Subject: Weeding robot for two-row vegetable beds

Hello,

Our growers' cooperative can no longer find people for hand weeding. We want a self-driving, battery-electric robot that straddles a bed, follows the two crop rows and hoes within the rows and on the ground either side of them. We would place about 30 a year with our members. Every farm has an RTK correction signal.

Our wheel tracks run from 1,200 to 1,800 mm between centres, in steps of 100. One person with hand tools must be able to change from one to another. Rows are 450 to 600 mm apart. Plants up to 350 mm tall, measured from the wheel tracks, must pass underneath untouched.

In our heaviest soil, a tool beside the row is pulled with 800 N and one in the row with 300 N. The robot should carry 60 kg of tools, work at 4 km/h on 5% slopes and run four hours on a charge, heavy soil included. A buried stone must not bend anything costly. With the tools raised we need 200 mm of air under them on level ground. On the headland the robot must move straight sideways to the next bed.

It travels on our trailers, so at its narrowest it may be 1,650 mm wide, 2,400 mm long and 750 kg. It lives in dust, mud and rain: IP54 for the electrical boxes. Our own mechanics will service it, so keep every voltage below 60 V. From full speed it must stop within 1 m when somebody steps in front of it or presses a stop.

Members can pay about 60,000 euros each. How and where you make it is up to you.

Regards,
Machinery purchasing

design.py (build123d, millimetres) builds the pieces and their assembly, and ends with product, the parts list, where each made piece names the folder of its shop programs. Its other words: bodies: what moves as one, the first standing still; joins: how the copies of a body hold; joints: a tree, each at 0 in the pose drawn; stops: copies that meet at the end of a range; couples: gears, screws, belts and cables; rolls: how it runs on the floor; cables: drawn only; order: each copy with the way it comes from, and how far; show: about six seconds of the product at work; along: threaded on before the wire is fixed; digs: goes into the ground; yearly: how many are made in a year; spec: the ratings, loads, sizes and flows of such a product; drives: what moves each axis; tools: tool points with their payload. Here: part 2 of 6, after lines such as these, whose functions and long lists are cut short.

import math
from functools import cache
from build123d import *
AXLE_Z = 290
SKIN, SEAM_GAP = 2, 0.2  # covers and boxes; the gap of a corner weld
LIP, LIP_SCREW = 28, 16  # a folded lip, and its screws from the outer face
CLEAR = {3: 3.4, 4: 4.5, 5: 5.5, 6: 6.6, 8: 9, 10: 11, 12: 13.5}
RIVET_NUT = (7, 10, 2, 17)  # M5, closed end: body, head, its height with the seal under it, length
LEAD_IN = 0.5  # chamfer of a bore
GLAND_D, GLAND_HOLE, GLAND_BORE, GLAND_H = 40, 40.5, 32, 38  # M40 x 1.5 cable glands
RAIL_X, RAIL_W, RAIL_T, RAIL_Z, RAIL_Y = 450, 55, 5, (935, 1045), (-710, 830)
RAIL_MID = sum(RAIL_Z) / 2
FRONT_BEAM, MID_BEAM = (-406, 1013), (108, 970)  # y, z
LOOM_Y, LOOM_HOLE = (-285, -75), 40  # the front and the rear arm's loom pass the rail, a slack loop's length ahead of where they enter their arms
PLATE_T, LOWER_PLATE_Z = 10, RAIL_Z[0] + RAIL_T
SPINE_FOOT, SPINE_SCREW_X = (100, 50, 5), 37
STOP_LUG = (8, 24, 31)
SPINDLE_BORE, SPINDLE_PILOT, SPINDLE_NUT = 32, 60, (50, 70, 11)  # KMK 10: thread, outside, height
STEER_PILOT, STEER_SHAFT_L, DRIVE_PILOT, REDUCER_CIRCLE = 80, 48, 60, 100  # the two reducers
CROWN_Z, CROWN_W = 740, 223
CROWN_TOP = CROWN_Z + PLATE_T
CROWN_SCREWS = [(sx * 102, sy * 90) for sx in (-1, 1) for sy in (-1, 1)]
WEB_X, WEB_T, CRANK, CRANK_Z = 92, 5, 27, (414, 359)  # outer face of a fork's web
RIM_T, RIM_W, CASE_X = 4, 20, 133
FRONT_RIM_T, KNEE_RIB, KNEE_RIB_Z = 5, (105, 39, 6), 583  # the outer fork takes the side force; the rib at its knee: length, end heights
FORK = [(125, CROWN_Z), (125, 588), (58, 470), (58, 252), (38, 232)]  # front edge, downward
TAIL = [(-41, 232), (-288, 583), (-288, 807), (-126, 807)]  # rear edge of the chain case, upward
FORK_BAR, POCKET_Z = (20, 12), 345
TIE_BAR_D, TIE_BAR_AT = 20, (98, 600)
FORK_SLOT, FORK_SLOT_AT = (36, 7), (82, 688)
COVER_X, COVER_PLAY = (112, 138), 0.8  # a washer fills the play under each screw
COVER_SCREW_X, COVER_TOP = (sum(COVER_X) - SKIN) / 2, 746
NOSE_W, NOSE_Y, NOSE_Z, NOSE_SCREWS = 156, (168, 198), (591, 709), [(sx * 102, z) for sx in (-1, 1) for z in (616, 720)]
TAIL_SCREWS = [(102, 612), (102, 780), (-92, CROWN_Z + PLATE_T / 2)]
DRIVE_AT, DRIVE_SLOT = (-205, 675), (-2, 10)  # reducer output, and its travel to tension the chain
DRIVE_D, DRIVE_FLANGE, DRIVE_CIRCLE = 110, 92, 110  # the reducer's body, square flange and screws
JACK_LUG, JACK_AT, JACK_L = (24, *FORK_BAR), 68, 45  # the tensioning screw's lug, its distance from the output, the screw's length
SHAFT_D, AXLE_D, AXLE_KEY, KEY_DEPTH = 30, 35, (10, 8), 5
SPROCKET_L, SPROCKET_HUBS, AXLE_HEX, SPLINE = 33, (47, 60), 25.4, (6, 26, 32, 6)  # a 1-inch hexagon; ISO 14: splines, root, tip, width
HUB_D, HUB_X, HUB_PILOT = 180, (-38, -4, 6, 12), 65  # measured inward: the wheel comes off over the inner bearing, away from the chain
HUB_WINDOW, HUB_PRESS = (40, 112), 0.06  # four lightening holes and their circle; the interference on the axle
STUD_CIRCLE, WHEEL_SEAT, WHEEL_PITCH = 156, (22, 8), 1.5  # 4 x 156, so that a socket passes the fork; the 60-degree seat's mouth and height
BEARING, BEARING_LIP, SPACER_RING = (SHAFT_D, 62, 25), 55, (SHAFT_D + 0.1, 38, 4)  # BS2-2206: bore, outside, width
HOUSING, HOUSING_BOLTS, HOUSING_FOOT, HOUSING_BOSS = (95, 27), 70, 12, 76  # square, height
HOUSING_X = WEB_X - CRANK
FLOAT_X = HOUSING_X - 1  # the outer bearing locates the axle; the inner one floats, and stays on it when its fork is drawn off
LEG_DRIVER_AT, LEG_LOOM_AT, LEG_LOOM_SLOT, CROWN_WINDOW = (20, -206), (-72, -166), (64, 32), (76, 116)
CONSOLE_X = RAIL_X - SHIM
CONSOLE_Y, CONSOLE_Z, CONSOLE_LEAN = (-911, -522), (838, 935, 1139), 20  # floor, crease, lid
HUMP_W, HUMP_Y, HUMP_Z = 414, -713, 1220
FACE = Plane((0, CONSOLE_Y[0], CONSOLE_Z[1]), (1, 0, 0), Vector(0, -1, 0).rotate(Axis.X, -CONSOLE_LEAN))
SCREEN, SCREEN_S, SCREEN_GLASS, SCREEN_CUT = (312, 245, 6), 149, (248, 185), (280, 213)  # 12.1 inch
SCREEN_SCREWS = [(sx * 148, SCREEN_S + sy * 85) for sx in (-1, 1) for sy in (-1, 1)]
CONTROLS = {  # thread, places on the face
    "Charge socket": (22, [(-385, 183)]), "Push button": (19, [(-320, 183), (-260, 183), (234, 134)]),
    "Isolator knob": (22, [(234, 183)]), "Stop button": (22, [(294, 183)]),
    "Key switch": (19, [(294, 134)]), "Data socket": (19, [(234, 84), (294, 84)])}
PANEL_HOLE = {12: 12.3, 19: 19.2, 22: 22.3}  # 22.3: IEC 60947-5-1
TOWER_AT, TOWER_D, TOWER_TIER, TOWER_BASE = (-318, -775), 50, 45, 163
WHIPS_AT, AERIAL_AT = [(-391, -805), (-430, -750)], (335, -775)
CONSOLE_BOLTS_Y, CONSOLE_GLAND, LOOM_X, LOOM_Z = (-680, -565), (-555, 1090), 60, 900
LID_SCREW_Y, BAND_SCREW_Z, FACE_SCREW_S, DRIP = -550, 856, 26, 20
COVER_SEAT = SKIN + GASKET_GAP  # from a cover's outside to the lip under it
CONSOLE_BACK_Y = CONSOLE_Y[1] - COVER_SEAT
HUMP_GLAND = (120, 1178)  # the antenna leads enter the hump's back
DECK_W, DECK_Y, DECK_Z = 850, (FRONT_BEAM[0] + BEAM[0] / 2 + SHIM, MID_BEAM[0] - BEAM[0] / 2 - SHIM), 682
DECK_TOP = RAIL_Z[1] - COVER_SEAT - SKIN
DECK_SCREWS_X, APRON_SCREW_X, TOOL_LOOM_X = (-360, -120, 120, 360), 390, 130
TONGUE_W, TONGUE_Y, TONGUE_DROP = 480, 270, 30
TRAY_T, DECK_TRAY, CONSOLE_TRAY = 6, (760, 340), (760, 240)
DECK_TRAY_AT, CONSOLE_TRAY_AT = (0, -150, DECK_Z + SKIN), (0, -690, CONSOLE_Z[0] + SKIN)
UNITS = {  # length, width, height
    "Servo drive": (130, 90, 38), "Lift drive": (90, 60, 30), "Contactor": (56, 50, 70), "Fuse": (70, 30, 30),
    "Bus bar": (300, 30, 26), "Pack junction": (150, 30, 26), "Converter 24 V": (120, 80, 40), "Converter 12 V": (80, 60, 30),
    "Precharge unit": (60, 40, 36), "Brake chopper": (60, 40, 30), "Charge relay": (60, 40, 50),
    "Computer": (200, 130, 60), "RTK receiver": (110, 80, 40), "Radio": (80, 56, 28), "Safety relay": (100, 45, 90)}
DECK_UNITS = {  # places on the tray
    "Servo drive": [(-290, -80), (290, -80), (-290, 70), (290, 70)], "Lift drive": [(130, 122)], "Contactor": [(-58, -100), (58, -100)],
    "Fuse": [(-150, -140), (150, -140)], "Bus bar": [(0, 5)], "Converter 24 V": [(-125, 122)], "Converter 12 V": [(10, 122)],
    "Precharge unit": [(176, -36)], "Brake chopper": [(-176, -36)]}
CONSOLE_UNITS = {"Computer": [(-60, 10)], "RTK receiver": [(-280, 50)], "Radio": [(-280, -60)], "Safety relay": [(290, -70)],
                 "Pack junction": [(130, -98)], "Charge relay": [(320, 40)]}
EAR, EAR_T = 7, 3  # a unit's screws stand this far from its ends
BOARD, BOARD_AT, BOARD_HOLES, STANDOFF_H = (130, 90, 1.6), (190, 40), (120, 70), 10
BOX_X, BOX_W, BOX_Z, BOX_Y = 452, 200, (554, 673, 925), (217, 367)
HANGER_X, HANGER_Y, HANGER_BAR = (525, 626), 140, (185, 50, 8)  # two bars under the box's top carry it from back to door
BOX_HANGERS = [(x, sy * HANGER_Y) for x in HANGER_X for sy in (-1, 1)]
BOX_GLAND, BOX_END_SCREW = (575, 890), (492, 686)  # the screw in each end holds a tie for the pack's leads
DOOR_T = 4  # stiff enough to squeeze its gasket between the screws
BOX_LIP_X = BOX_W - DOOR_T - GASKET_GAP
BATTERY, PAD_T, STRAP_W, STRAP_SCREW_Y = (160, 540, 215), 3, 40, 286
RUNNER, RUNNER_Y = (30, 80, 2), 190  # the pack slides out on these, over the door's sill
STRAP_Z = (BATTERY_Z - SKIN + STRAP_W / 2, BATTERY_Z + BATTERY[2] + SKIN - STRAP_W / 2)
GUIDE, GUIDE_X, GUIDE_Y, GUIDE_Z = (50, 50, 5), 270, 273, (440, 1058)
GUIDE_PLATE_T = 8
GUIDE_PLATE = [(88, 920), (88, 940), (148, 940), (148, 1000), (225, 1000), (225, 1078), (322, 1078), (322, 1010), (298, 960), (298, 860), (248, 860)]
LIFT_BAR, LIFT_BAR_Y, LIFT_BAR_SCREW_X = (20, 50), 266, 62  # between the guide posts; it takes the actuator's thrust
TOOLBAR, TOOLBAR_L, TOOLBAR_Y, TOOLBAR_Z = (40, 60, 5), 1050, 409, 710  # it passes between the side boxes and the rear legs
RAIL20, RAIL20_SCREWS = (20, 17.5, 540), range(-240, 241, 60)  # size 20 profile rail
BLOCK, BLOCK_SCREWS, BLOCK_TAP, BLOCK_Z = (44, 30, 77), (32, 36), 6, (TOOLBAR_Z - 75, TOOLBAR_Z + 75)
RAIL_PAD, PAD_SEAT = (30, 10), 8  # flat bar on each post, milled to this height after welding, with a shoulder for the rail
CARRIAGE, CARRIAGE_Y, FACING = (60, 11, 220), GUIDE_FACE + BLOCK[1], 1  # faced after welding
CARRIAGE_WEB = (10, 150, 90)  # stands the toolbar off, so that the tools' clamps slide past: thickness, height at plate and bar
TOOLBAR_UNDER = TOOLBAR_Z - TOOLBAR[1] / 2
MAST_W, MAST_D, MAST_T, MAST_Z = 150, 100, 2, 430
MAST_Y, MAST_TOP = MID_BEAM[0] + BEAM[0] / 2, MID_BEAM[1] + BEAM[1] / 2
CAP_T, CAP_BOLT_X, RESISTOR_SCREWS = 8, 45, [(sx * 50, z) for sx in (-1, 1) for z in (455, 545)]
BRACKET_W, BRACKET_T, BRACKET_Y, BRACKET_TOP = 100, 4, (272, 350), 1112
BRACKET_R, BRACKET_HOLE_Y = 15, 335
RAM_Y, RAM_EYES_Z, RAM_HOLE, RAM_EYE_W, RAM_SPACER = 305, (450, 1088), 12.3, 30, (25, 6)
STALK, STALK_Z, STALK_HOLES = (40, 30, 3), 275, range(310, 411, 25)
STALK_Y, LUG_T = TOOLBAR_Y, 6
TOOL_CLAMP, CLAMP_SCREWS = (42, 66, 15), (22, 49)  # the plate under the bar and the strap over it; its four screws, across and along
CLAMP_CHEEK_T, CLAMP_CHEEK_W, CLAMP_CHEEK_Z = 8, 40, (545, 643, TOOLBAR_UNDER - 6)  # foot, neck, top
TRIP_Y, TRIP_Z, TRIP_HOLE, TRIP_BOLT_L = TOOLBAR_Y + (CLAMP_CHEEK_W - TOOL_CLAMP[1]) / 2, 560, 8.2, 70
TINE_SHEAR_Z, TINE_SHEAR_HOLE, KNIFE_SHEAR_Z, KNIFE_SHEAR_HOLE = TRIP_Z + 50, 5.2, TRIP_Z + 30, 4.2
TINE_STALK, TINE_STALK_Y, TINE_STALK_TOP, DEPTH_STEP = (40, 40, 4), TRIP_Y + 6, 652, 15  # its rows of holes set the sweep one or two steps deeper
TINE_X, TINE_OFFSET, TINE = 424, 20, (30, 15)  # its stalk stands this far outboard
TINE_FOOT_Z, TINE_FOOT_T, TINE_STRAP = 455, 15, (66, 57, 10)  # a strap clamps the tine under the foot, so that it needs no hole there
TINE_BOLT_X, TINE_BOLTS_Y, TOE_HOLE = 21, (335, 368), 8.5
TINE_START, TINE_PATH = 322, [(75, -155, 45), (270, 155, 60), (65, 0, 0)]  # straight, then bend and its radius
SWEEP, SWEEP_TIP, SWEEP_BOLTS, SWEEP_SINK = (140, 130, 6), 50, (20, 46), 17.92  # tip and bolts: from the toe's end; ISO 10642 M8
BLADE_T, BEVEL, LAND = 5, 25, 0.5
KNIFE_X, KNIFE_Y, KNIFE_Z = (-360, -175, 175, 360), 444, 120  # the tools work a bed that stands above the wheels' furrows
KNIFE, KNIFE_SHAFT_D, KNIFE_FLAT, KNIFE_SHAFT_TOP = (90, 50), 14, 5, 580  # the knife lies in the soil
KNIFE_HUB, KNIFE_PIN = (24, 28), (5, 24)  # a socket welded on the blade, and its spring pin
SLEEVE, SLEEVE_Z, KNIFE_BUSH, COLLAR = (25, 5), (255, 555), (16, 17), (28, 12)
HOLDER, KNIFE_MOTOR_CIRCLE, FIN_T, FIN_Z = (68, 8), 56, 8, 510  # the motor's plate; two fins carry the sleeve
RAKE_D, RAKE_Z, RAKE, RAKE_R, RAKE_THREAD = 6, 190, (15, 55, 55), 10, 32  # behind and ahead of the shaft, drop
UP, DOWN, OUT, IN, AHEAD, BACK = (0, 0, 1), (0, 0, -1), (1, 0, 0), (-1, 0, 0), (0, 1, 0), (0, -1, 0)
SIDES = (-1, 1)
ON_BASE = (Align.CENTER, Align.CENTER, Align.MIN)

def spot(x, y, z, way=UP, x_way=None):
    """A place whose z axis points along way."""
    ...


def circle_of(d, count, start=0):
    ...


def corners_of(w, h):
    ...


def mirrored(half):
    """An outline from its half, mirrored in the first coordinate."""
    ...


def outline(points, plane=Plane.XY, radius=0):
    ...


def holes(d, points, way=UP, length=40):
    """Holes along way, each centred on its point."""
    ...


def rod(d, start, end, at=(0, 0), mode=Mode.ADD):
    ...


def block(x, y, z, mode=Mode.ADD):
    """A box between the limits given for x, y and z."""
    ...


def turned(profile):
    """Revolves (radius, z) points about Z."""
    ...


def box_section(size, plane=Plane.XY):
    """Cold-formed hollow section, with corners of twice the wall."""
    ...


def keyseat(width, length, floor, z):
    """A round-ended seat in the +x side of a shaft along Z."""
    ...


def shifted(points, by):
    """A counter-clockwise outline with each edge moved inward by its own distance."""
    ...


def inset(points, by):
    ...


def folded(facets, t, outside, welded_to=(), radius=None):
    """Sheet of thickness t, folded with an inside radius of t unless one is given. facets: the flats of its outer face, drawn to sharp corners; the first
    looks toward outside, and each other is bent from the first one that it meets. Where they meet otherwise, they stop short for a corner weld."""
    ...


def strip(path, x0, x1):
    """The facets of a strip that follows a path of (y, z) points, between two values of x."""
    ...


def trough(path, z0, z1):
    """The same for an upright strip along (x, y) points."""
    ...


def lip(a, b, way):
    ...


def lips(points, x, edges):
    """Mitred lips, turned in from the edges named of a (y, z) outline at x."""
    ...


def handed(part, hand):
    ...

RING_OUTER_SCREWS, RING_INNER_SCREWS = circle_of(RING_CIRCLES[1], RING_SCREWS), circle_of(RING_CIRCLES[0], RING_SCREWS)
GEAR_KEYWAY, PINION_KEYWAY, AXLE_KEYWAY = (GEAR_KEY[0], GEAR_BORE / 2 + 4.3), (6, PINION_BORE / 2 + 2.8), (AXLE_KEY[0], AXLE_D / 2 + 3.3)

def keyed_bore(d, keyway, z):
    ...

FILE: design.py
# ---------------------------------------------------------------- Leg
def unit_screws(name, x=0, y=0):
    return [(x + s * (UNITS[name][0] / 2 + EAR), y) for s in SIDES]


LEG_DRIVER_SCREWS = [(LEG_DRIVER_AT[0], LEG_DRIVER_AT[1] + y) for y, _ in unit_screws("Servo drive")]


def make_crown():
    """About its middle plane: turned over, it serves the other hand."""
    x, front, rear, step = CROWN_W / 2, FORK[0][0], TAIL[1][0], -FORK[0][0] - 0.5
    with BuildPart() as part:
        extrude(outline([(x, front), (x, step), (WEB_X - WEB_T - 0.5, step), (WEB_X - WEB_T - 0.5, rear), (5 - x, rear), (5 - x, 2 + step),
                         (-x, 2 + step), (-x, front)]), PLATE_T / 2, both=True)
        holes(SPINDLE_PILOT, [(0, 0)])
        holes(CLEAR[5], RING_INNER_SCREWS)
        holes(CLEAR[10], CROWN_SCREWS)
        with BuildSketch():  # the leads' slot, and a lightening window under the drive
            with Locations(LEG_LOOM_AT):
                SlotOverall(*LEG_LOOM_SLOT, rotation=90)
            with Locations(LEG_DRIVER_AT):
                RectangleRounded(*CROWN_WINDOW, 10)
        extrude(amount=PLATE_T, both=True, mode=Mode.SUBTRACT)
        holes(4, LEG_DRIVER_SCREWS)
        holes(4, [(TAIL_SCREWS[2][0], rear, 0)], AHEAD, 16)
    return part.part


def make_stop_lug():
    with BuildPart() as part:
        Box(*STOP_LUG, align=ON_BASE)
    return part.part


FORK_BAR_L = 2 * (FORK[0][0] - FRONT_RIM_T) - 1


def make_fork_bar():
    with BuildPart() as part:
        Box(FORK_BAR[0], FORK_BAR_L, FORK_BAR[1], align=ON_BASE)
        holes(10, [(0, y) for _, y in CROWN_SCREWS[:2]])
    return part.part


def web_x(z, drop=0):
    """The outer face of a fork's web at that height: cranked in toward the hub."""
    return WEB_X - CRANK * min(max((CRANK_Z[0] - drop - z) / (CRANK_Z[0] - CRANK_Z[1]), 0), 1)


def cranked_web(front, rear, bore):
    """A web between two edges, each given from the top down, with that bore at the axle."""
    def between(edge, top, low):
        crossings = [(a[0] + (b[0] - a[0]) * (z - a[1]) / (b[1] - a[1]), z) for z in CRANK_Z for a, b in zip(edge, edge[1:]) if a[1] > z > b[1]]
        return [p for p in [q for q in edge if q[1] > CRANK_Z[0]] + crossings + [q for q in edge if q[1] < CRANK_Z[1]] if low <= p[1] <= top]

    flats = [[(web_x(z), y, z) for y, z in between(front, top, low) + between(rear, top, low)[::-1]]
             for top, low in zip((math.inf, *CRANK_Z), (*CRANK_Z, 0))]
    with BuildPart() as part:
        add(folded(flats, WEB_T, OUT))
        holes(bore, [(HOUSING_X, 0, AXLE_Z)], OUT)
        holes(CLEAR[10], [(HOUSING_X, y, AXLE_Z + z) for y, z in corners_of(HOUSING_BOLTS, HOUSING_BOLTS)], OUT)
        holes(CLEAR[8], [(WEB_X, s * TIE_BAR_AT[0], TIE_BAR_AT[1]) for s in SIDES], OUT)
    return part.part


def make_inner_web():
    with BuildPart() as part:
        add(cranked_web(FORK, [(-y, z) for y, z in FORK], BEARING[1] + 4))
        with BuildSketch(Plane.YZ.offset(WEB_X)):
            with Locations(*[(s * FORK_SLOT_AT[0], FORK_SLOT_AT[1]) for s in SIDES]):
                SlotOverall(*FORK_SLOT, rotation=90)
        extrude(amount=-WEB_T, mode=Mode.SUBTRACT)
    return part.part


CHAIN_ANGLE = math.degrees(math.atan2(DRIVE_AT[1] - AXLE_Z, DRIVE_AT[0]))
DRIVE_SCREWS = circle_of(DRIVE_CIRCLE, 4, 45)


def make_outer_web(hand):
    _, low, (rear, top), (front, _) = TAIL
    with BuildPart() as part:
        add(cranked_web(FORK, [(front, CROWN_Z), (front, top - 3), (front - 3, top), (rear + 5, top), (rear, top - 5), low, TAIL[0]], BEARING_LIP))
        with BuildSketch(Plane.YZ.offset(WEB_X)):  # the reducer slides in these to tension the chain
            with Locations(Vector(DRIVE_AT) + Vector(sum(DRIVE_SLOT) / 2, 0).rotate(Axis.Z, CHAIN_ANGLE)):
                SlotCenterToCenter(DRIVE_SLOT[1] - DRIVE_SLOT[0], DRIVE_PILOT + 0.5, rotation=CHAIN_ANGLE)
                with Locations(*DRIVE_SCREWS):
                    SlotCenterToCenter(DRIVE_SLOT[1] - DRIVE_SLOT[0], CLEAR[8], rotation=CHAIN_ANGLE)
        extrude(amount=-WEB_T, mode=Mode.SUBTRACT)
    return handed(part.part, hand)


def make_jack_lug():
    with BuildPart() as part:
        Box(*JACK_LUG, align=ON_BASE)
        holes(8, [(0, 0)])
    return part.part


def make_bearing_housing():
    """Its foot lies on the web at z = 0; the lip keeps the bearing in."""
    square, high = HOUSING
    with BuildPart() as part:
        with BuildSketch():
            RectangleRounded(square, square, (square - HOUSING_BOLTS) / 2)
        extrude(amount=HOUSING_FOOT)
        rod(HOUSING_BOSS, HOUSING_FOOT, high)
        revolve(outline([(0, 0), *housing_bore(), (0, high)], Plane.XZ), Axis.Z, mode=Mode.SUBTRACT)
        holes(CLEAR[10], corners_of(HOUSING_BOLTS, HOUSING_BOLTS))
    return part.part


def housing_bore():
    seat, deep = BEARING[1] / 2, BEARING[2] + 0.1
    return [(seat + LEAD_IN, 0), (seat, LEAD_IN), (seat, deep), (BEARING_LIP / 2, deep), (BEARING_LIP / 2, HOUSING[1])]


def rim(path, outer_x, outside, t=RIM_T):
    """Flat bar that stands on a web's edge along a path of (y, z) points; outer_x is the x of its free edge, or None to follow the web at RIM_W."""
    drop, flats = 3, []
    for a, b in zip(path, path[1:]):
        breaks = sorted((z - drop for z in CRANK_Z if min(a[1], b[1]) < z - drop < max(a[1], b[1])), reverse=a[1] > b[1])
        run = [a, *[(a[0] + (b[0] - a[0]) * (z - a[1]) / (b[1] - a[1]), z) for z in breaks], b]
        free = [(outer_x, *p) for p in (a, b)] if outer_x else [(web_x(z, drop) + RIM_W, y, z) for y, z in run]
        flats.append([(web_x(z, drop), y, z) for y, z in run] + free[::-1])
    return folded(flats, t, outside)


def cover_screws():
    """(y, z) on the chain case's rim, and the way out: two in the slant, one below, one on the shoulder."""
    (y0, z0), (y1, z1), (rear, top), (front, _) = TAIL
    slant = tuple(Vector(0, z0 - z1, y1 - y0).normalized())
    return [((y0 + (y1 - y0) * f, z0 + (z1 - z0) * f), slant) for f in (0.25, 0.85)] + [((18, z0), DOWN), (((rear + front) / 2, top), UP)]


def cover_holes(d):
    for at, way in cover_screws():
        holes(d, [(COVER_SCREW_X, *at)], way, 12)


FRONT_RIM = [*FORK, (SEAM_GAP / 2, FORK[-1][1])]


def nose_holes():
    holes(4, [(x, FORK[0][0], z) for x, z in NOSE_SCREWS if x > 0], AHEAD, 12)


def make_inner_rim(hand):
    with BuildPart() as part:
        add(rim(FRONT_RIM, None, AHEAD))
        nose_holes()
    return handed(part.part, hand)


def make_front_rim(hand):
    with BuildPart() as part:
        add(rim(FRONT_RIM, CASE_X, AHEAD, FRONT_RIM_T))
        nose_holes()
        cover_holes(4)
    return handed(part.part, hand)


def make_rear_rim(hand):
    with BuildPart() as part:
        add(rim([(-SEAM_GAP / 2, TAIL[0][1]), *TAIL[:3], (TAIL[3][0] - 3, TAIL[3][1])], CASE_X, DOWN))
        holes(4, [(x, TAIL[1][0], z) for x, z in TAIL_SCREWS[:2]], AHEAD, 10)
        cover_holes(4)
    return handed(part.part, hand)


def make_fork_rib():
    with BuildPart() as part:
        Box(RIM_W, 2 * (FORK[2][0] - RIM_T) - 0.4, RIM_T, align=ON_BASE)
    return part.part


FORK_SLANT = math.atan2(FORK[1][0] - FORK[2][0], FORK[1][1] - FORK[2][1])
KNEE_RIB_Y = FORK[1][0] - (FORK[1][1] - KNEE_RIB_Z + RIM_T / 2) * math.tan(FORK_SLANT) - FRONT_RIM_T / math.cos(FORK_SLANT)


def make_knee_rib():
    """It stands on the outer web at x = 0, and ends on the front rim at y = 0."""
    length, high, low = KNEE_RIB
    with BuildPart() as part:
        extrude(outline([(0, -length), (low, -length), (high, -10), (high, 0), (5, 0), (0, -5)]), RIM_T / 2, both=True)
    return part.part


TIE_BAR_L = 2 * (WEB_X - WEB_T)


def make_tie_bar():
    with BuildPart() as part:
        Cylinder(TIE_BAR_D / 2, TIE_BAR_L)
        holes(8, [(0, 0, s * TIE_BAR_L / 2) for s in SIDES])
    return part.part


COVER = inset([(FORK[0][0], COVER_TOP - SKIN), *FORK[1:], *TAIL, (TAIL[3][0], COVER_TOP - SKIN)], -SKIN - COVER_PLAY)
BAND_X = (COVER_X[0], COVER_X[1] - SKIN)


def make_cover_plate():
    with BuildPart() as part:
        extrude(outline(COVER, Plane.YZ, SKIN), SKIN / 2, both=True)
    return part.part


def band(path, outside, other):
    """One of the two strips round the chain cover, about its middle."""
    x = (BAND_X[1] - BAND_X[0]) / 2
    with BuildPart() as part:
        add(folded(strip(path, -x, x), SKIN, outside, strip(other, -x, x)))
        for at, way in cover_screws():
            holes(CLEAR[4], [(0, *at)], way, 10)
    return part.part


def make_upper_band():
    return band([COVER[1], COVER[0], *COVER[:5:-1]], AHEAD, COVER[1:7])


def make_lower_band():
    return band(COVER[1:7], AHEAD, [COVER[1], COVER[0], *COVER[:5:-1]])


def make_nose_cover():
    x, wing, back, (ridge, front), (low, eave), top = NOSE_W / 2, CROWN_W / 2, FORK[0][0] + SKIN, NOSE_Y, NOSE_Z, COVER_TOP
    path = [(back, top), (ridge, top), (front, eave), (front, low), (back, low)]
    roof, slope, face, floor = strip(path, -x, x)
    sides = [[(s * x, y, z) for y, z in path] for s in SIDES]
    wings = [[(s * x, back, low + 9), (s * wing, back, low + 9), (s * wing, back, top - 4), (s * x, back, top - 4)] for s in SIDES]
    with BuildPart() as part:
        add(folded([face, slope, roof, floor, *sides, *wings], SKIN, AHEAD))
        holes(CLEAR[4], [(x, back, z) for x, z in NOSE_SCREWS], AHEAD, 10)
    return part.part


def make_tail_cover(hand):
    x, (_, low), rear, top, front = CROWN_W / 2, TAIL[1], TAIL[2][0] - SKIN, TAIL[2][1] + COVER_PLAY + SKIN, TAIL[3][0] + SKIN
    with BuildPart() as part:
        add(folded(strip([(rear, low), (rear, top), (front, top), (front, CROWN_TOP + 0.5)], -x, x), SKIN, BACK))
        holes(CLEAR[4], [(x, rear, z) for x, z in TAIL_SCREWS], AHEAD, 10)
    return handed(part.part, hand)


def make_tail_cheek():
    (rear, low), top, front = TAIL[1], TAIL[2][1] + COVER_PLAY, TAIL[3][0]
    with BuildPart() as part:
        extrude(outline(inset([(rear, low), (rear, top), (front, top), (front, low)], 0.05), Plane.YZ, SKIN), SKIN / 2, both=True)
    return part.part


SPROCKET_X = HOUSING_X + BEARING[2] + SPACER_RING[2]
SHAFT_END_X = SPROCKET_X + SPROCKET_L - 0.5
AXLE_ENDS, JOURNAL_D = (-SHAFT_END_X, FLOAT_X + BEARING[2] - 0.5), SHAFT_D + 0.015  # m5, ground
AXLE_SHOULDERS = (-HOUSING_X, FLOAT_X - SPACER_RING[2])
HUB_SEAT, HUB_KEY = (HUB_X[0], HUB_X[3] - 3), (40, (HUB_X[0] + HUB_X[3]) / 2)  # from, to; the key's length and middle
HEX_SEAT, HEX_PLAY = (AXLE_ENDS[0], 0.5 - SPROCKET_X), 0.05


def axle_profile(spare=0):
    """Measured inward: from the sprocket and the outer bearing, over the hub's collar, seat and nut, to the inner bearing."""
    end, seat, r, (a, b), (outer, inner) = JOURNAL_D / 2 + spare, (AXLE_D + HUB_PRESS) / 2 + spare, AXLE_D / 2, AXLE_ENDS, AXLE_SHOULDERS
    collar, relief = HUB_SEAT
    return [(end - 1 - spare, a), (end, a + 1 + spare), (end, outer), (r, outer), (r, collar - 8), (r + 4, collar - 8), (r + 4, collar), (seat, collar),
            (seat, relief), (r - 1.2, relief), (r - 1.2, relief + 3), (r, relief + 3), (r, relief + 13), (r - 1.2, relief + 14),
            (r - 1.2, inner), (end, inner), (end, b - 1 - spare), (end - 1 - spare, b)]


def make_axle():
    with BuildPart() as part:
        turned([(0, AXLE_ENDS[0]), *axle_profile(), (0, AXLE_ENDS[1])])
        keyseat(AXLE_KEY[0], HUB_KEY[0], AXLE_D / 2 - KEY_DEPTH, HUB_KEY[1])
        with BuildSketch(Plane.XY.offset(HEX_SEAT[0])):
            Circle(SHAFT_D)
            RegularPolygon((AXLE_HEX - HEX_PLAY) / 2, 6, major_radius=False, mode=Mode.SUBTRACT)
        extrude(amount=HEX_SEAT[1] - HEX_SEAT[0], mode=Mode.SUBTRACT)
        holes(8, [(0, 0, z) for z in AXLE_ENDS], length=36)
    return part.part

def hub_profile():
    (a, b, c, d), boss, r, pilot = HUB_X, 28, HUB_D / 2, HUB_PILOT / 2 - 0.1
    return [(boss - 1, a), (boss, a + 1), (boss, b), (r - 1, b), (r, b + 1), (r, c - 1), (r - 1, c), (pilot, c), (pilot, d - 1), (pilot - 1, d)]


def make_hub():
    with BuildPart() as part:
        turned([(0, HUB_X[0]), *hub_profile(), (0, HUB_X[3])])
        keyed_bore(AXLE_D, AXLE_KEYWAY, (HUB_X[0], HUB_X[3]))
        holes(12, circle_of(STUD_CIRCLE, 4, 45))
        holes(HUB_WINDOW[0], circle_of(HUB_WINDOW[1], 4))
    return part.part


# ---------------------------------------------------------------- Console, deck and side boxes
def face_y(z):
    return CONSOLE_Y[0] + (z - CONSOLE_Z[1]) * math.tan(math.radians(CONSOLE_LEAN))


def on_face(x, s, out=0):
    return tuple(FACE.from_local_coords((x, s, out)))


CONSOLE_SIDE = [(CONSOLE_Y[0], CONSOLE_Z[0] - COVER_SEAT), (CONSOLE_Y[0], CONSOLE_Z[1]), (face_y(CONSOLE_Z[2]), CONSOLE_Z[2]),
                (CONSOLE_Y[1] - SKIN, CONSOLE_Z[2]), (CONSOLE_Y[1] - SKIN, CONSOLE_Z[0] - COVER_SEAT)]
FACE_WAY = tuple(FACE.z_dir)
CONSOLE_SCREWS = [(point, way) for x in (LIP_SCREW - CONSOLE_X, CONSOLE_X - LIP_SCREW) for point, way in (
    ((x, CONSOLE_Y[0], BAND_SCREW_Z), BACK), (on_face(x, FACE_SCREW_S), FACE_WAY), ((x, LID_SCREW_Y, CONSOLE_Z[2]), UP))]


def tray_screws(size, at):
    return [(at[0] + x, at[1] + y, at[2]) for x, y in corners_of(size[0] - 30, size[1] - 30)]


def make_console_tub():
    """The cover seals all round: on the front wall, the side lips and the back's lip."""
    side, x = inset(CONSOLE_SIDE, COVER_SEAT), CONSOLE_X
    with BuildPart() as part:
        walls = [[(s * x, y, z) for y, z in side] for s in SIDES]
        rims = [lip((s * x, *a), (s * x, *b), (-s, 0, 0)) for s in SIDES for a, b in zip(side[1:3], side[2:4])]
        add(folded(strip([side[0], side[4]], -x, x) + walls + strip(side[:2], -x, x) + rims, SKIN, DOWN))
        for point, way in CONSOLE_SCREWS:
            holes(RIVET_NUT[0], [point], way, 14)
        holes(CLEAR[8], [(0, y, RAIL_MID) for y in CONSOLE_BOLTS_Y], OUT, 3 * x)
        holes(GLAND_HOLE, [(0, *CONSOLE_GLAND)], OUT, 3 * x)
        holes(CLEAR[5], tray_screws(CONSOLE_TRAY, CONSOLE_TRAY_AT), length=10)
    return part.part


def make_console_back():
    """Its lip lies between the tub's; the reliefs beside it are welded shut."""
    x, inner, low, top = CONSOLE_X, CONSOLE_X - LIP - SEAM_GAP, CONSOLE_Z[0], CONSOLE_Z[2] - COVER_SEAT
    wall = mirrored([(x - SKIN, low), (x, low + SKIN), (x, top - SKIN), (x - SKIN, top), (inner + SKIN, top), (inner + SKIN, top - 3 * SKIN),
                     (inner, top - 3 * SKIN), (inner, top)])
    with BuildPart() as part:
        add(folded([[(a, 0, z) for a, z in wall], lip((-inner, 0, top), (inner, 0, top), BACK)], SKIN, AHEAD))
        holes(GLAND_HOLE, [(s * LOOM_X, 0, LOOM_Z) for s in SIDES], AHEAD)
    return part.part


def make_console_face():
    x, hump, (low, crease, top) = CONSOLE_X, HUMP_W / 2, CONSOLE_Z
    face = [(a, face_y(z), z) for a, z in mirrored([(x, crease), (x, top), (hump, top), (hump, HUMP_Z)])]
    with BuildPart() as part:
        add(folded([face, *strip([(CONSOLE_Y[0], crease), (CONSOLE_Y[0], low)], -x, x),
                    *strip([(face_y(HUMP_Z), HUMP_Z), (HUMP_Y, HUMP_Z), (HUMP_Y, top)], -hump, hump)], SKIN, FACE_WAY))
        with BuildSketch(FACE):
            with Locations((0, SCREEN_S)):
                RectangleRounded(*SCREEN_CUT, 3)
            with Locations(*SCREEN_SCREWS):
                Circle(CLEAR[4] / 2)
            for thread, points in CONTROLS.values():
                with Locations(*points):
                    Circle(PANEL_HOLE[thread] / 2)
        extrude(amount=-SKIN, mode=Mode.SUBTRACT)
        for point, way in CONSOLE_SCREWS:
            holes(CLEAR[5], [point], way, 12)
        holes(GLAND_HOLE, [(HUMP_GLAND[0], HUMP_Y, HUMP_GLAND[1])], AHEAD)
    return part.part


def make_console_lid():
    """The lid, cut away under the hump, and its drip edge."""
    x, notch, top, back = CONSOLE_X, HUMP_W / 2 - SKIN, CONSOLE_Z[2], CONSOLE_Y[1]
    front = face_y(top) + SKIN / math.cos(math.radians(CONSOLE_LEAN))
    with BuildPart() as part:
        lid = [(a, y, top) for a, y in mirrored([(x, back), (x, front), (notch, front), (notch, HUMP_Y - SKIN)])]
        add(folded([lid, *strip([(back, top), (back, top - DRIP)], -x, x)], SKIN, UP))
        holes(CLEAR[5], [point for point, way in CONSOLE_SCREWS if way == UP], length=12)
        holes(PANEL_HOLE[22], [(*TOWER_AT, top)])
        holes(PANEL_HOLE[12], [(*AERIAL_AT, top)])
    return part.part


def make_hump_cheek():
    low = CONSOLE_Z[2] - SKIN
    with BuildPart() as part:
        with BuildSketch(Plane.YZ) as sketch:
            add(outline(inset([(face_y(low), low), (face_y(HUMP_Z), HUMP_Z), (HUMP_Y, HUMP_Z), (HUMP_Y, low)], SKIN + 0.05)))
            fillet(sketch.vertices().group_by(Axis.Y)[-1], SKIN)
        extrude(amount=SKIN / 2, both=True)
    return part.part


def tray(size, units):
    """A tapped aluminium plate that carries units and spreads their heat."""
    with BuildPart() as part:
        with BuildSketch():
            RectangleRounded(*size, 10)
        extrude(amount=TRAY_T)
        holes(5, tray_screws(size, (0, 0, 0)))
        holes(4, [screw for name, points in units.items() for p in points for screw in unit_screws(name, *p)])
    return part.part


BOARD_SCREWS = [(BOARD_AT[0] + x, BOARD_AT[1] + y) for x, y in corners_of(*BOARD_HOLES)]


def make_console_tray():
    with BuildPart() as part:
        add(tray(CONSOLE_TRAY, CONSOLE_UNITS))
        holes(3, BOARD_SCREWS)
    return part.part


def make_deck_tray():
    return tray(DECK_TRAY, DECK_UNITS)


def make_io_board():
    with BuildPart() as part:
        Box(*BOARD, align=ON_BASE)
        holes(3.2, corners_of(*BOARD_HOLES))
    return part.part


DECK = [(DECK_Y[0], DECK_TOP), (DECK_Y[0], DECK_Z), (DECK_Y[1], DECK_Z), (DECK_Y[1], DECK_TOP)]
DECK_RIM = mirrored([(DECK_W / 2, y) for y in DECK_Y])
RIM_SCREW_X = DECK_W / 2 - LIP_SCREW
DECK_LID_SCREWS = ([(k * RIM_SCREW_X / 2, y) for k in range(-2, 3) for y in (DECK_Y[0] + LIP_SCREW, DECK_Y[1] - LIP_SCREW)]
                   + [(s * RIM_SCREW_X, sum(DECK_Y) / 2) for s in SIDES])


def make_deck_tub():
    front, floor, rear = strip(DECK, -DECK_W / 2, DECK_W / 2)
    with BuildPart() as part:
        add(folded([floor, front, rear], SKIN, DOWN))
        holes(CLEAR[5], [(x, y, z) for x in DECK_SCREWS_X for y, z in zip(DECK_Y, (FRONT_BEAM[1], MID_BEAM[1]))], AHEAD, 10)
        holes(GLAND_HOLE, [(s * x, y, LOOM_Z) for s in SIDES for x, y in zip((LOOM_X, TOOL_LOOM_X), DECK_Y)], AHEAD, 10)
        holes(CLEAR[5], tray_screws(DECK_TRAY, DECK_TRAY_AT), length=10)
    return part.part


def make_deck_end():
    with BuildPart() as part:
        with BuildSketch(Plane.YZ) as sketch:
            add(outline(shifted(DECK, [SKIN + 0.05] * 3 + [0])))
            fillet(sketch.vertices().group_by(Axis.Y)[0], SKIN)
        extrude(amount=SKIN / 2, both=True)
        holes(GLAND_HOLE, [(0, y, RAIL_MID) for y in LOOM_Y], OUT)
    return part.part


def make_deck_rim():
    with BuildPart() as part:
        extrude(outline(DECK_RIM), SKIN)
        extrude(outline(inset(DECK_RIM, LIP), radius=3), SKIN, mode=Mode.SUBTRACT)
        holes(RIVET_NUT[0], DECK_LID_SCREWS)
    return part.part


def make_deck_lid():
    """It lifts up to the spine and draws out sideways, over the guide plates."""
    x, tongue, top = RAIL_X - 1, TONGUE_W / 2, RAIL_Z[1]
    points = mirrored([(x, DECK_Y[0] + 0.5), (x, DECK_Y[1]), (tongue, DECK_Y[1]), (tongue, TONGUE_Y)])
    with BuildPart() as part:
        skirts = trough([(tongue, DECK_Y[1] + 5), (tongue, TONGUE_Y), (-tongue, TONGUE_Y), (-tongue, DECK_Y[1] + 5)], top - TONGUE_DROP, top)
        add(folded([[(*p, top) for p in points], *skirts], SKIN, UP))
        holes(CLEAR[5], [(*p, top) for p in DECK_LID_SCREWS])
    return part.part


def make_deck_apron():
    with BuildPart() as part:
        extrude(outline(mirrored([(RAIL_X - 1, CONSOLE_BACK_Y + 1), (RAIL_X - 1, DECK_Y[0] - 0.5)]), radius=2), SKIN)
        holes(CLEAR[5], [(s * x, FRONT_BEAM[0]) for s in SIDES for x in (SPINE_SCREW_X, APRON_SCREW_X)])
    return part.part


BOX = mirrored([(BOX_Y[0], BOX_Z[0]), (BOX_Y[1], BOX_Z[1]), (BOX_Y[1], BOX_Z[2])])


def door_screws():
    low, knee, top = (Vector(*p) for p in inset(BOX, LIP_SCREW)[:3])
    half = [tuple(p)[:2] for p in (low + (knee - low).normalized() * 25, knee + Vector(0, 30), top - Vector(36, 0))]
    return mirrored(half) + [(0, top.Y), (0, low.Y)]


def box_facets():
    """Floor, slants and ends with their lips; back and top with its lip. The back is x = 0."""
    walls, rims = strip(BOX + BOX[:1], 0, BOX_LIP_X), lips(BOX, BOX_LIP_X, range(len(BOX)))
    wrap = (5, 0, 4, 1, 3)
    return [walls[k] for k in wrap] + [rims[k] for k in wrap], [[(0, *p) for p in BOX], walls[2], rims[2]]


def make_side_box():
    """Both ends are alike, so one box serves both sides."""
    wrap, back = box_facets()
    with BuildPart() as part:
        add(folded(wrap, SKIN, DOWN, back))
        holes(RIVET_NUT[0], [(BOX_LIP_X, *p) for p in door_screws()], OUT, 10)
        for d, (x, z) in ((GLAND_HOLE, BOX_GLAND), (CLEAR[5], BOX_END_SCREW)):
            holes(d, [(x - BOX_X, 0, z)], AHEAD, 3 * BOX_Y[1])
    return part.part


def make_box_back():
    wrap, back = box_facets()
    with BuildPart() as part:
        add(folded(back, SKIN, IN, wrap))
        holes(RIVET_NUT[0], [(BOX_LIP_X, *p) for p in door_screws()], OUT, 10)
        holes(RIVET_NUT[0], [(0, s * STRAP_SCREW_Y, z) for s in SIDES for z in STRAP_Z], OUT, 10)
        holes(CLEAR[8], [(a - BOX_X, y, BOX_Z[2]) for a, y in BOX_HANGERS], length=10)
    return part.part


def make_box_door():
    with BuildPart() as part:
        extrude(outline(BOX, Plane.YZ, 3), DOOR_T)
        holes(CLEAR[5], [(0, *p) for p in door_screws()], OUT)
    return part.part


HANGER = (25, 8)  # tube: outside, wall


def make_box_spacer():
    with BuildPart() as part:
        rod(HANGER[0], 0, LOWER_PLATE_Z - BOX_Z[2])
        holes(CLEAR[8], [(0, 0)])
    return part.part


def make_hanger_bar():
    """About the middle of the box's top; it is welded all round, so that the screws' washers seal."""
    with BuildPart() as part:
        Box(*HANGER_BAR, align=ON_BASE)
        holes(CLEAR[8], [(x - BOX_X - BOX_LIP_X / 2, 0) for x in HANGER_X])
    return part.part


def make_battery_runner():
    with BuildPart() as part:
        extrude(box_section(RUNNER, Plane.YZ), HANGER_BAR[0] / 2, both=True)
    return part.part


def make_battery_strap():
    """Its lip holds the pack down; turned over, it holds the pack's foot."""
    x, y, foot, seat, hook = PAD_T + BATTERY[0] + SKIN, BATTERY[1] / 2 + SKIN + 0.5, STRAP_SCREW_Y + 10, COVER_SEAT, RUNNER_Y - RUNNER[0]
    flats = trough([(seat, -foot), (seat, -y), (x, -y), (x, y), (seat, y), (seat, foot)], -STRAP_W / 2, STRAP_W / 2)
    with BuildPart() as part:
        add(folded([flats[k] for k in (2, 1, 3, 0, 4)] + [lip((x, -hook, STRAP_W / 2), (x, hook, STRAP_W / 2), IN)], SKIN, OUT))
        holes(CLEAR[5], [(0, s * STRAP_SCREW_Y, 0) for s in SIDES], OUT, 10)
    return part.part


def make_battery_pad():
    with BuildPart() as part:  # between the pack and the box's back
        Box(BATTERY[1] - 10, STRAP_W, PAD_T, align=ON_BASE)
    return part.part


# ---------------------------------------------------------------- Lift and tools
def make_guide_post():
    with BuildPart() as part:
        extrude(box_section(GUIDE), GUIDE_Z[1] - GUIDE_Z[0])
        holes(CLEAR[5], [(0, GUIDE[1] / 2, TOOLBAR_Z + z - GUIDE_Z[0]) for z in RAIL20_SCREWS], AHEAD, 20)  # room for the tap
        holes(CLEAR[10], [(0, -GUIDE[1] / 2, 20), (0, 0, GUIDE_Z[1] - GUIDE_Z[0] - 30)], AHEAD, 60)  # the lower one in the front wall only
    return part.part


def make_rail_pad():
    """It lies on y = 0."""
    (w, h), length = RAIL_PAD, RAIL20[2]
    with BuildPart() as part:
        block((-w / 2, w / 2), (0, h), (-length / 2, length / 2))
        block((-RAIL20[0] / 2, w), (PAD_SEAT, h), (-length, length), Mode.SUBTRACT)
        holes(5, [(0, 0, z) for z in RAIL20_SCREWS], AHEAD)
    return part.part


def make_guide_plate():
    with BuildPart() as part:
        with BuildSketch(Plane.YZ) as sketch:
            add(outline(GUIDE_PLATE))
            fillet(sketch.vertices().group_by(Axis.Y)[-1], 22)
            with Locations((GUIDE_Y + 4, GUIDE_Z[1] - 14)):
                SlotOverall(40, 12, rotation=35, mode=Mode.SUBTRACT)
        extrude(amount=GUIDE_PLATE_T / 2, both=True)
    return part.part


LIFT_BAR_L = 2 * GUIDE_X - GUIDE[0]


def make_lift_bar():
    with BuildPart() as part:
        Box(LIFT_BAR_L, *LIFT_BAR)
        holes(8, [(s * LIFT_BAR_SCREW_X, 0, LIFT_BAR[1] / 2) for s in SIDES], length=32)
    return part.part


def make_mast():
    x = MAST_W / 2
    flats = trough([(-x, MAST_D), (-x, 0), (x, 0), (x, MAST_D)], MAST_Z, MAST_TOP)
    with BuildPart() as part:
        add(folded([flats[1], flats[0], flats[2]], MAST_T, BACK))
        holes(CLEAR[6], [(a, 0, z) for a, z in RESISTOR_SCREWS], AHEAD)
    return part.part


def make_mast_cap():
    x, fork = MAST_W / 2 + 5, BRACKET_W / 2 - BRACKET_T - 5
    with BuildPart() as part:
        extrude(outline(mirrored([(x, DECK_Y[1] + 4), (x, BRACKET_Y[0] - 15), (fork + 17, BRACKET_Y[1]), (fork, BRACKET_Y[1]),
                                  (fork, BRACKET_Y[0] + BRACKET_T + 2)]), radius=4), CAP_T)
        holes(CLEAR[10], [(s * CAP_BOLT_X, MID_BEAM[0]) for s in SIDES])
        holes(CLEAR[8], [(s * LIFT_BAR_SCREW_X, LIFT_BAR_Y) for s in SIDES])
    return part.part


def make_top_bracket():
    x, (front, rear) = BRACKET_W / 2, BRACKET_Y
    flats = trough([(-x, rear), (-x, front), (x, front), (x, rear)], MAST_TOP + CAP_T, BRACKET_TOP)
    with BuildPart() as part:
        add(folded([flats[1], flats[0], flats[2]], BRACKET_T, BACK))
        fillet(part.edges().filter_by(Axis.X).group_by(Axis.Y)[-1].group_by(Axis.Z)[-1], BRACKET_R)
        for d, y in ((RAM_HOLE, RAM_Y), (CLEAR[5], BRACKET_HOLE_Y)):
            holes(d, [(0, y, RAM_EYES_Z[1])], OUT, 2 * BRACKET_W)
    return part.part


RAM_SPACER_L = (BRACKET_W - RAM_EYE_W) / 2 - BRACKET_T


def make_ram_spacer():
    """The bolt clamps two of them on the actuator's eye, so that it isn't bent across the bracket."""
    with BuildPart() as part:
        rod(RAM_SPACER[0], 0, RAM_SPACER_L)
        rod(RAM_SPACER[0] - 2 * RAM_SPACER[1], 0, RAM_SPACER_L, mode=Mode.SUBTRACT)
    return part.part


def make_toolbar():
    with BuildPart() as part:
        extrude(box_section(TOOLBAR, Plane.YZ), TOOLBAR_L / 2, both=True)
    return part.part


CARRIAGE_SCREWS = [(x, z + dz) for z in BLOCK_Z for x, dz in corners_of(*BLOCK_SCREWS)]


def make_carriage_plate():
    with BuildPart() as part:
        block((-CARRIAGE[0] / 2, CARRIAGE[0] / 2), (0, CARRIAGE[1]), (-CARRIAGE[2] / 2, CARRIAGE[2] / 2))
        holes(CLEAR[5], [(x, 0, z - TOOLBAR_Z) for x, z in CARRIAGE_SCREWS], AHEAD)
    return part.part


def make_carriage_web():
    """About the toolbar's axis; it forks over the bar and leaves its rear free."""
    (t, foot, fork), (w, h, wall), back = CARRIAGE_WEB, TOOLBAR, CARRIAGE_Y + CARRIAGE[1] - TOOLBAR_Y
    with BuildPart() as part:
        with BuildSketch(Plane.YZ):
            add(outline([(y, z) for z, y in mirrored([(foot / 2, back), (foot / 2, back + 10), (fork / 2, w / 2 - 2 * wall)])]))
            with Locations((SEAM_GAP, 0)):
                RectangleRounded(w + 2 * SEAM_GAP, h + 2 * SEAM_GAP, 1.5 * wall, mode=Mode.SUBTRACT)
        extrude(amount=t / 2, both=True)
    return part.part


def make_centre_stalk():
    with BuildPart() as part:
        extrude(box_section(STALK), TOOLBAR_UNDER - STALK_Z)
        holes(CLEAR[10], [(0, 0, z - STALK_Z) for z in STALK_HOLES], AHEAD, 60)
    return part.part


def make_ram_lug():
    reach = STALK_Y + STALK[1] / 2 - 8 - RAM_Y
    with BuildPart() as part:
        with BuildSketch(Plane.YZ):
            Circle(17)
            with Locations((reach / 2, 0)):
                Rectangle(reach, 34)
            Circle(RAM_HOLE / 2, mode=Mode.SUBTRACT)
        extrude(amount=LUG_T / 2, both=True)
    return part.part


def clamp_plate(hole):
    with BuildPart() as part:
        Box(*TOOL_CLAMP, align=ON_BASE)
        fillet(part.edges().filter_by(Axis.Z), 4)
        holes(hole, corners_of(*CLAMP_SCREWS))
    return part.part


def make_tool_clamp():
    """It lies under the toolbar, between its cheeks."""
    return clamp_plate(8)


def make_clamp_strap():
    return clamp_plate(CLEAR[8])


def make_clamp_cheek():
    """About its row of holes. A pair is open to front and back, so that a tripped tool swings between them."""
    y, (foot, neck, top), head = CLAMP_CHEEK_W / 2, CLAMP_CHEEK_Z, CLAMP_CHEEK_W / 2 + 16
    with BuildPart() as part:
        with BuildSketch(Plane.YZ) as sketch:
            add(outline([(-y, top), (-y, foot), (y, foot), (y, neck), (head, neck + 16), (head, top)]))
            fillet(sketch.vertices().group_by(Axis.Y)[0], TRIP_Z - foot)
        extrude(amount=CLAMP_CHEEK_T / 2, both=True)
        for d, z in ((TRIP_HOLE, TRIP_Z), (KNIFE_SHEAR_HOLE, KNIFE_SHEAR_Z), (TINE_SHEAR_HOLE, TINE_SHEAR_Z)):
            holes(d, [(0, 0, z)], OUT)
    return part.part


TINE_STALK_Z = TINE_FOOT_Z + TINE_FOOT_T
TINE_BOLTS = [(s * TINE_BOLT_X, y) for s in SIDES for y in TINE_BOLTS_Y]


def make_tine_stalk():
    with BuildPart() as part:
        extrude(box_section(TINE_STALK), TINE_STALK_TOP - TINE_STALK_Z)
        for d, z in ((TRIP_HOLE, TRIP_Z), (TINE_SHEAR_HOLE, TINE_SHEAR_Z)):
            holes(d, [(0, TRIP_Y - TINE_STALK_Y, z + k * DEPTH_STEP - TINE_STALK_Z) for k in range(3)], OUT, 60)
    return part.part


def make_tine_foot():
    """About the tine and its own middle plane: turned over, it serves the other side."""
    x, land = TINE_STRAP[0] / 2, TINE_STALK[0] / 2 + 6
    with BuildPart() as part:
        extrude(outline([(-x, TINE_START), (TINE_OFFSET + land, TINE_START), (TINE_OFFSET + land, TINE_STALK_Y + land),
                         (TINE_OFFSET - land, TINE_STALK_Y + land), (-x, TINE_STALK_Y - 10)], radius=6), TINE_FOOT_T / 2, both=True)
        holes(CLEAR[10], [*TINE_BOLTS, (TINE_OFFSET, TINE_STALK_Y)])  # the last drains the stalk
    return part.part


def make_tine_strap():
    with BuildPart() as part:
        with BuildSketch(), Locations((0, sum(TINE_BOLTS_Y) / 2)):
            RectangleRounded(*TINE_STRAP[:2], 6)
        extrude(amount=TINE_STRAP[2])
        holes(CLEAR[10], TINE_BOLTS)
    return part.part


def tine_line():
    """The tine's centre line in (y, z), from its clamped end to the toe."""
    with BuildLine() as line:
        at, way = Vector(0, 0), Vector(1, 0)
        for straight, angle, radius in TINE_PATH:
            last = Line(at, at + way * straight)
            if angle:
                last = JernArc(last @ 1, way, radius, angle)
            at, way = last @ 1, last % 1
    return Plane.YZ * line.wire()


TOE = Plane(tine_line() @ 1, tine_line() % 1, (tine_line() % 1).rotate(Axis.X, 90))


def make_tine():
    with BuildPart() as part:
        with BuildSketch(Plane.XZ):
            Rectangle(*TINE)
        sweep(path=tine_line())
        holes(TOE_HOLE, [tuple(TOE.from_local_coords((-a, 0))) for a in SWEEP_BOLTS], tuple(TOE.z_dir), 20)
    return part.part


def bevel(a, b, t):
    """Grinds the cutting edge from a to b; the blade, t thick, lies to its left."""
    way, wide = (Vector(*b) - Vector(*a)).normalized(), t / math.tan(math.radians(BEVEL))
    section = outline([(0, LAND), (wide, LAND + t), (-1, LAND + t), (-1, LAND)], Plane(Vector(*a) - way * 30, way.rotate(Axis.Z, 90), way))
    extrude(section, math.dist(a, b) + 60, dir=way, mode=Mode.SUBTRACT)


SWEEP_EDGES = [((SWEEP_TIP - SWEEP[0], -SWEEP[1] / 2), (SWEEP_TIP, -2)), ((SWEEP_TIP, 2), (SWEEP_TIP - SWEEP[0], SWEEP[1] / 2))]


def make_sweep():
    """A duckfoot, about the end of the tine's toe. It lies level under the toe, with its bolts sunk in its underside."""
    heel = SWEEP_TIP - SWEEP[0]
    with BuildPart() as part:
        extrude(outline([*SWEEP_EDGES[0], *SWEEP_EDGES[1], (heel - 8, SWEEP[1] / 2 - 16), (heel + 22, 18), (heel + 22, -18),
                         (heel - 8, 16 - SWEEP[1] / 2)]), SWEEP[2])
        for edge in SWEEP_EDGES:
            bevel(*edge, SWEEP[2])
        with Locations(*[spot(-a, 0, 0, DOWN) for a in SWEEP_BOLTS]):
            CounterSinkHole(TOE_HOLE / 2, SWEEP_SINK / 2, counter_sink_angle=90)
    return part.part


HOLDER_Z, SLEEVE_HOLE, SLEEVE_L = SLEEVE_Z[1] - HOLDER[1], SLEEVE[0] + 0.25, SLEEVE_Z[1] - SLEEVE_Z[0]
KNIFE_MOTOR_SCREWS = circle_of(KNIFE_MOTOR_CIRCLE, 4)


def make_knife_holder():
    """The motor's plate, round the top of the sleeve."""
    with BuildPart() as part:
        rod(HOLDER[0], 0, HOLDER[1])
        holes(SLEEVE_HOLE, [(0, 0)])
        holes(CLEAR[5], KNIFE_MOTOR_SCREWS)
    return part.part


def make_knife_fin():
    """About the knife's axis. A pair is welded along the sleeve's sides, and rises in front of the motor into the clamp."""
    y, front, top = TRIP_Y - KNIFE_Y, -HOLDER[0] / 2, KNIFE_SHEAR_Z + 12
    with BuildPart() as part:
        extrude(outline([(4, HOLDER_Z), (front, HOLDER_Z), (front, top), (y - 18, top), (y - 18, HOLDER_Z - 7), (front + 6, FIN_Z), (4, FIN_Z)],
                        Plane.YZ, 3), FIN_T / 2, both=True)
        holes(TRIP_HOLE, [(0, y, TRIP_Z)], OUT)
        holes(KNIFE_SHEAR_HOLE, [(0, y, KNIFE_SHEAR_Z)], OUT)
    return part.part


def bush_seat(z, inward):
    seat, deep = KNIFE_BUSH[0] / 2, z + inward * (KNIFE_BUSH[1] + 1)
    return [(seat + LEAD_IN, z), (seat, z + inward * LEAD_IN), (seat, deep), (SLEEVE[0] / 2 - SLEEVE[1], deep + inward)]


def make_knife_sleeve():
    with BuildPart() as part:
        turned([(SLEEVE[0] / 2, 0), *bush_seat(0, 1), *bush_seat(SLEEVE_L, -1)[::-1], (SLEEVE[0] / 2, SLEEVE_L)])
    return part.part


KNIFE_SHAFT_Z = KNIFE_Z + BLADE_T
KNIFE_SHAFT_L, CLIP_Z, CLIP_GROOVE = KNIFE_SHAFT_TOP - KNIFE_SHAFT_Z, SLEEVE_Z[1] + 1, 1.4
CLIP = (12, 23, 1.3)  # DIN 6799: groove, outside, thickness
MOTOR_FLATS, RAKE_SEAT = (KNIFE_SHAFT_L - 16, KNIFE_SHAFT_L), (RAKE_Z - KNIFE_SHAFT_Z - 6, RAKE_Z - KNIFE_SHAFT_Z + 6)
KNIFE_HUB_BORE = KNIFE_SHAFT_D + 0.05

def make_knife_shaft():
    r, groove = KNIFE_SHAFT_D / 2, CLIP_Z - KNIFE_SHAFT_Z
    with BuildPart() as part:
        turned([(0, 0), (r - 0.5, 0), (r, 0.5), (r, groove), (CLIP[0] / 2, groove), (CLIP[0] / 2, groove + CLIP_GROOVE), (r, groove + CLIP_GROOVE),
                (r, KNIFE_SHAFT_L - 0.5), (r - 0.5, KNIFE_SHAFT_L), (0, KNIFE_SHAFT_L)])
        for z in (MOTOR_FLATS, RAKE_SEAT):  # pairs of flats take the motor's drive and seat the rake wire's nuts
            for s in SIDES:
                block((s * KNIFE_FLAT, s * 2 * r), (-r, r), z, Mode.SUBTRACT)
        holes(KNIFE_PIN[0], [(0, 0, KNIFE_HUB[1] / 2)], OUT)
        holes(RAKE_D + 0.2, [(0, 0, sum(RAKE_SEAT) / 2)], OUT)
    return part.part


def make_knife_hub():
    (d, high), bore = KNIFE_HUB, KNIFE_HUB_BORE / 2
    with BuildPart() as part:
        turned([(bore, 0), (d / 2, 0), (d / 2, high), (bore + LEAD_IN, high), (bore, high - LEAD_IN)])
        holes(KNIFE_PIN[0], [(0, 0, high / 2)], OUT)
    return part.part


def flatted_hole(play):
    with BuildSketch() as sketch:
        Circle(KNIFE_SHAFT_D / 2 + play)
        Rectangle(2 * (KNIFE_FLAT + play), 2 * KNIFE_SHAFT_D, mode=Mode.INTERSECT)
    return sketch.sketch


KNIFE_EDGES = [((-16, -KNIFE[1] / 2), (KNIFE[0], -KNIFE[1] / 2 + 9)), ((KNIFE[0], KNIFE[1] / 2 - 9), (-16, KNIFE[1] / 2))]


def make_knife():
    with BuildPart() as part:
        extrude(outline([*KNIFE_EDGES[0], *KNIFE_EDGES[1]]), BLADE_T)
        for edge in KNIFE_EDGES:
            bevel(*edge, BLADE_T)
    return part.part


def make_rake_wire():
    """Threaded where it passes the knife's shaft."""
    with BuildPart() as part:
        with BuildLine(Plane.XZ) as path:
            FilletPolyline((-RAKE[0], 0), (RAKE[1], 0), (RAKE[1], -RAKE[2]), radius=RAKE_R)
        with BuildSketch(Plane.YZ.offset(-RAKE[0])):
            Circle(RAKE_D / 2)
        sweep(path=path.line)
    return part.part


# ---------------------------------------------------------------- Bought: standard parts
HEADS = {"ISO4762": {4: (7, 4, 3), 5: (8.5, 5, 4), 6: (10, 6, 5), 8: (13, 8, 6), 10: (16, 10, 8)},  # diameter, height, key
         "ISO7380": {3: (5.7, 1.65, 2), 4: (7.6, 2.2, 2.5), 5: (9.5, 2.75, 3), 6: (10.5, 3.3, 4), 8: (14, 4.4, 5), 10: (17.5, 5.5, 6)}}
HEXAGONS = {4: (7, 2.8, 3.2), 5: (8, 3.5, 4.7), 6: (10, 4, 5.2), 8: (13, 5.3, 6.8), 10: (16, 6.4, 8.4), 12: (18, 7.5, 10.8)}  # across flats, head, nut
WASHERS = {4: (4.3, 9, 0.8), 8: (8.4, 16, 1.6), 12: (13, 24, 2.5), 20: (21, 37, 3)}  # bore, outside, thickness
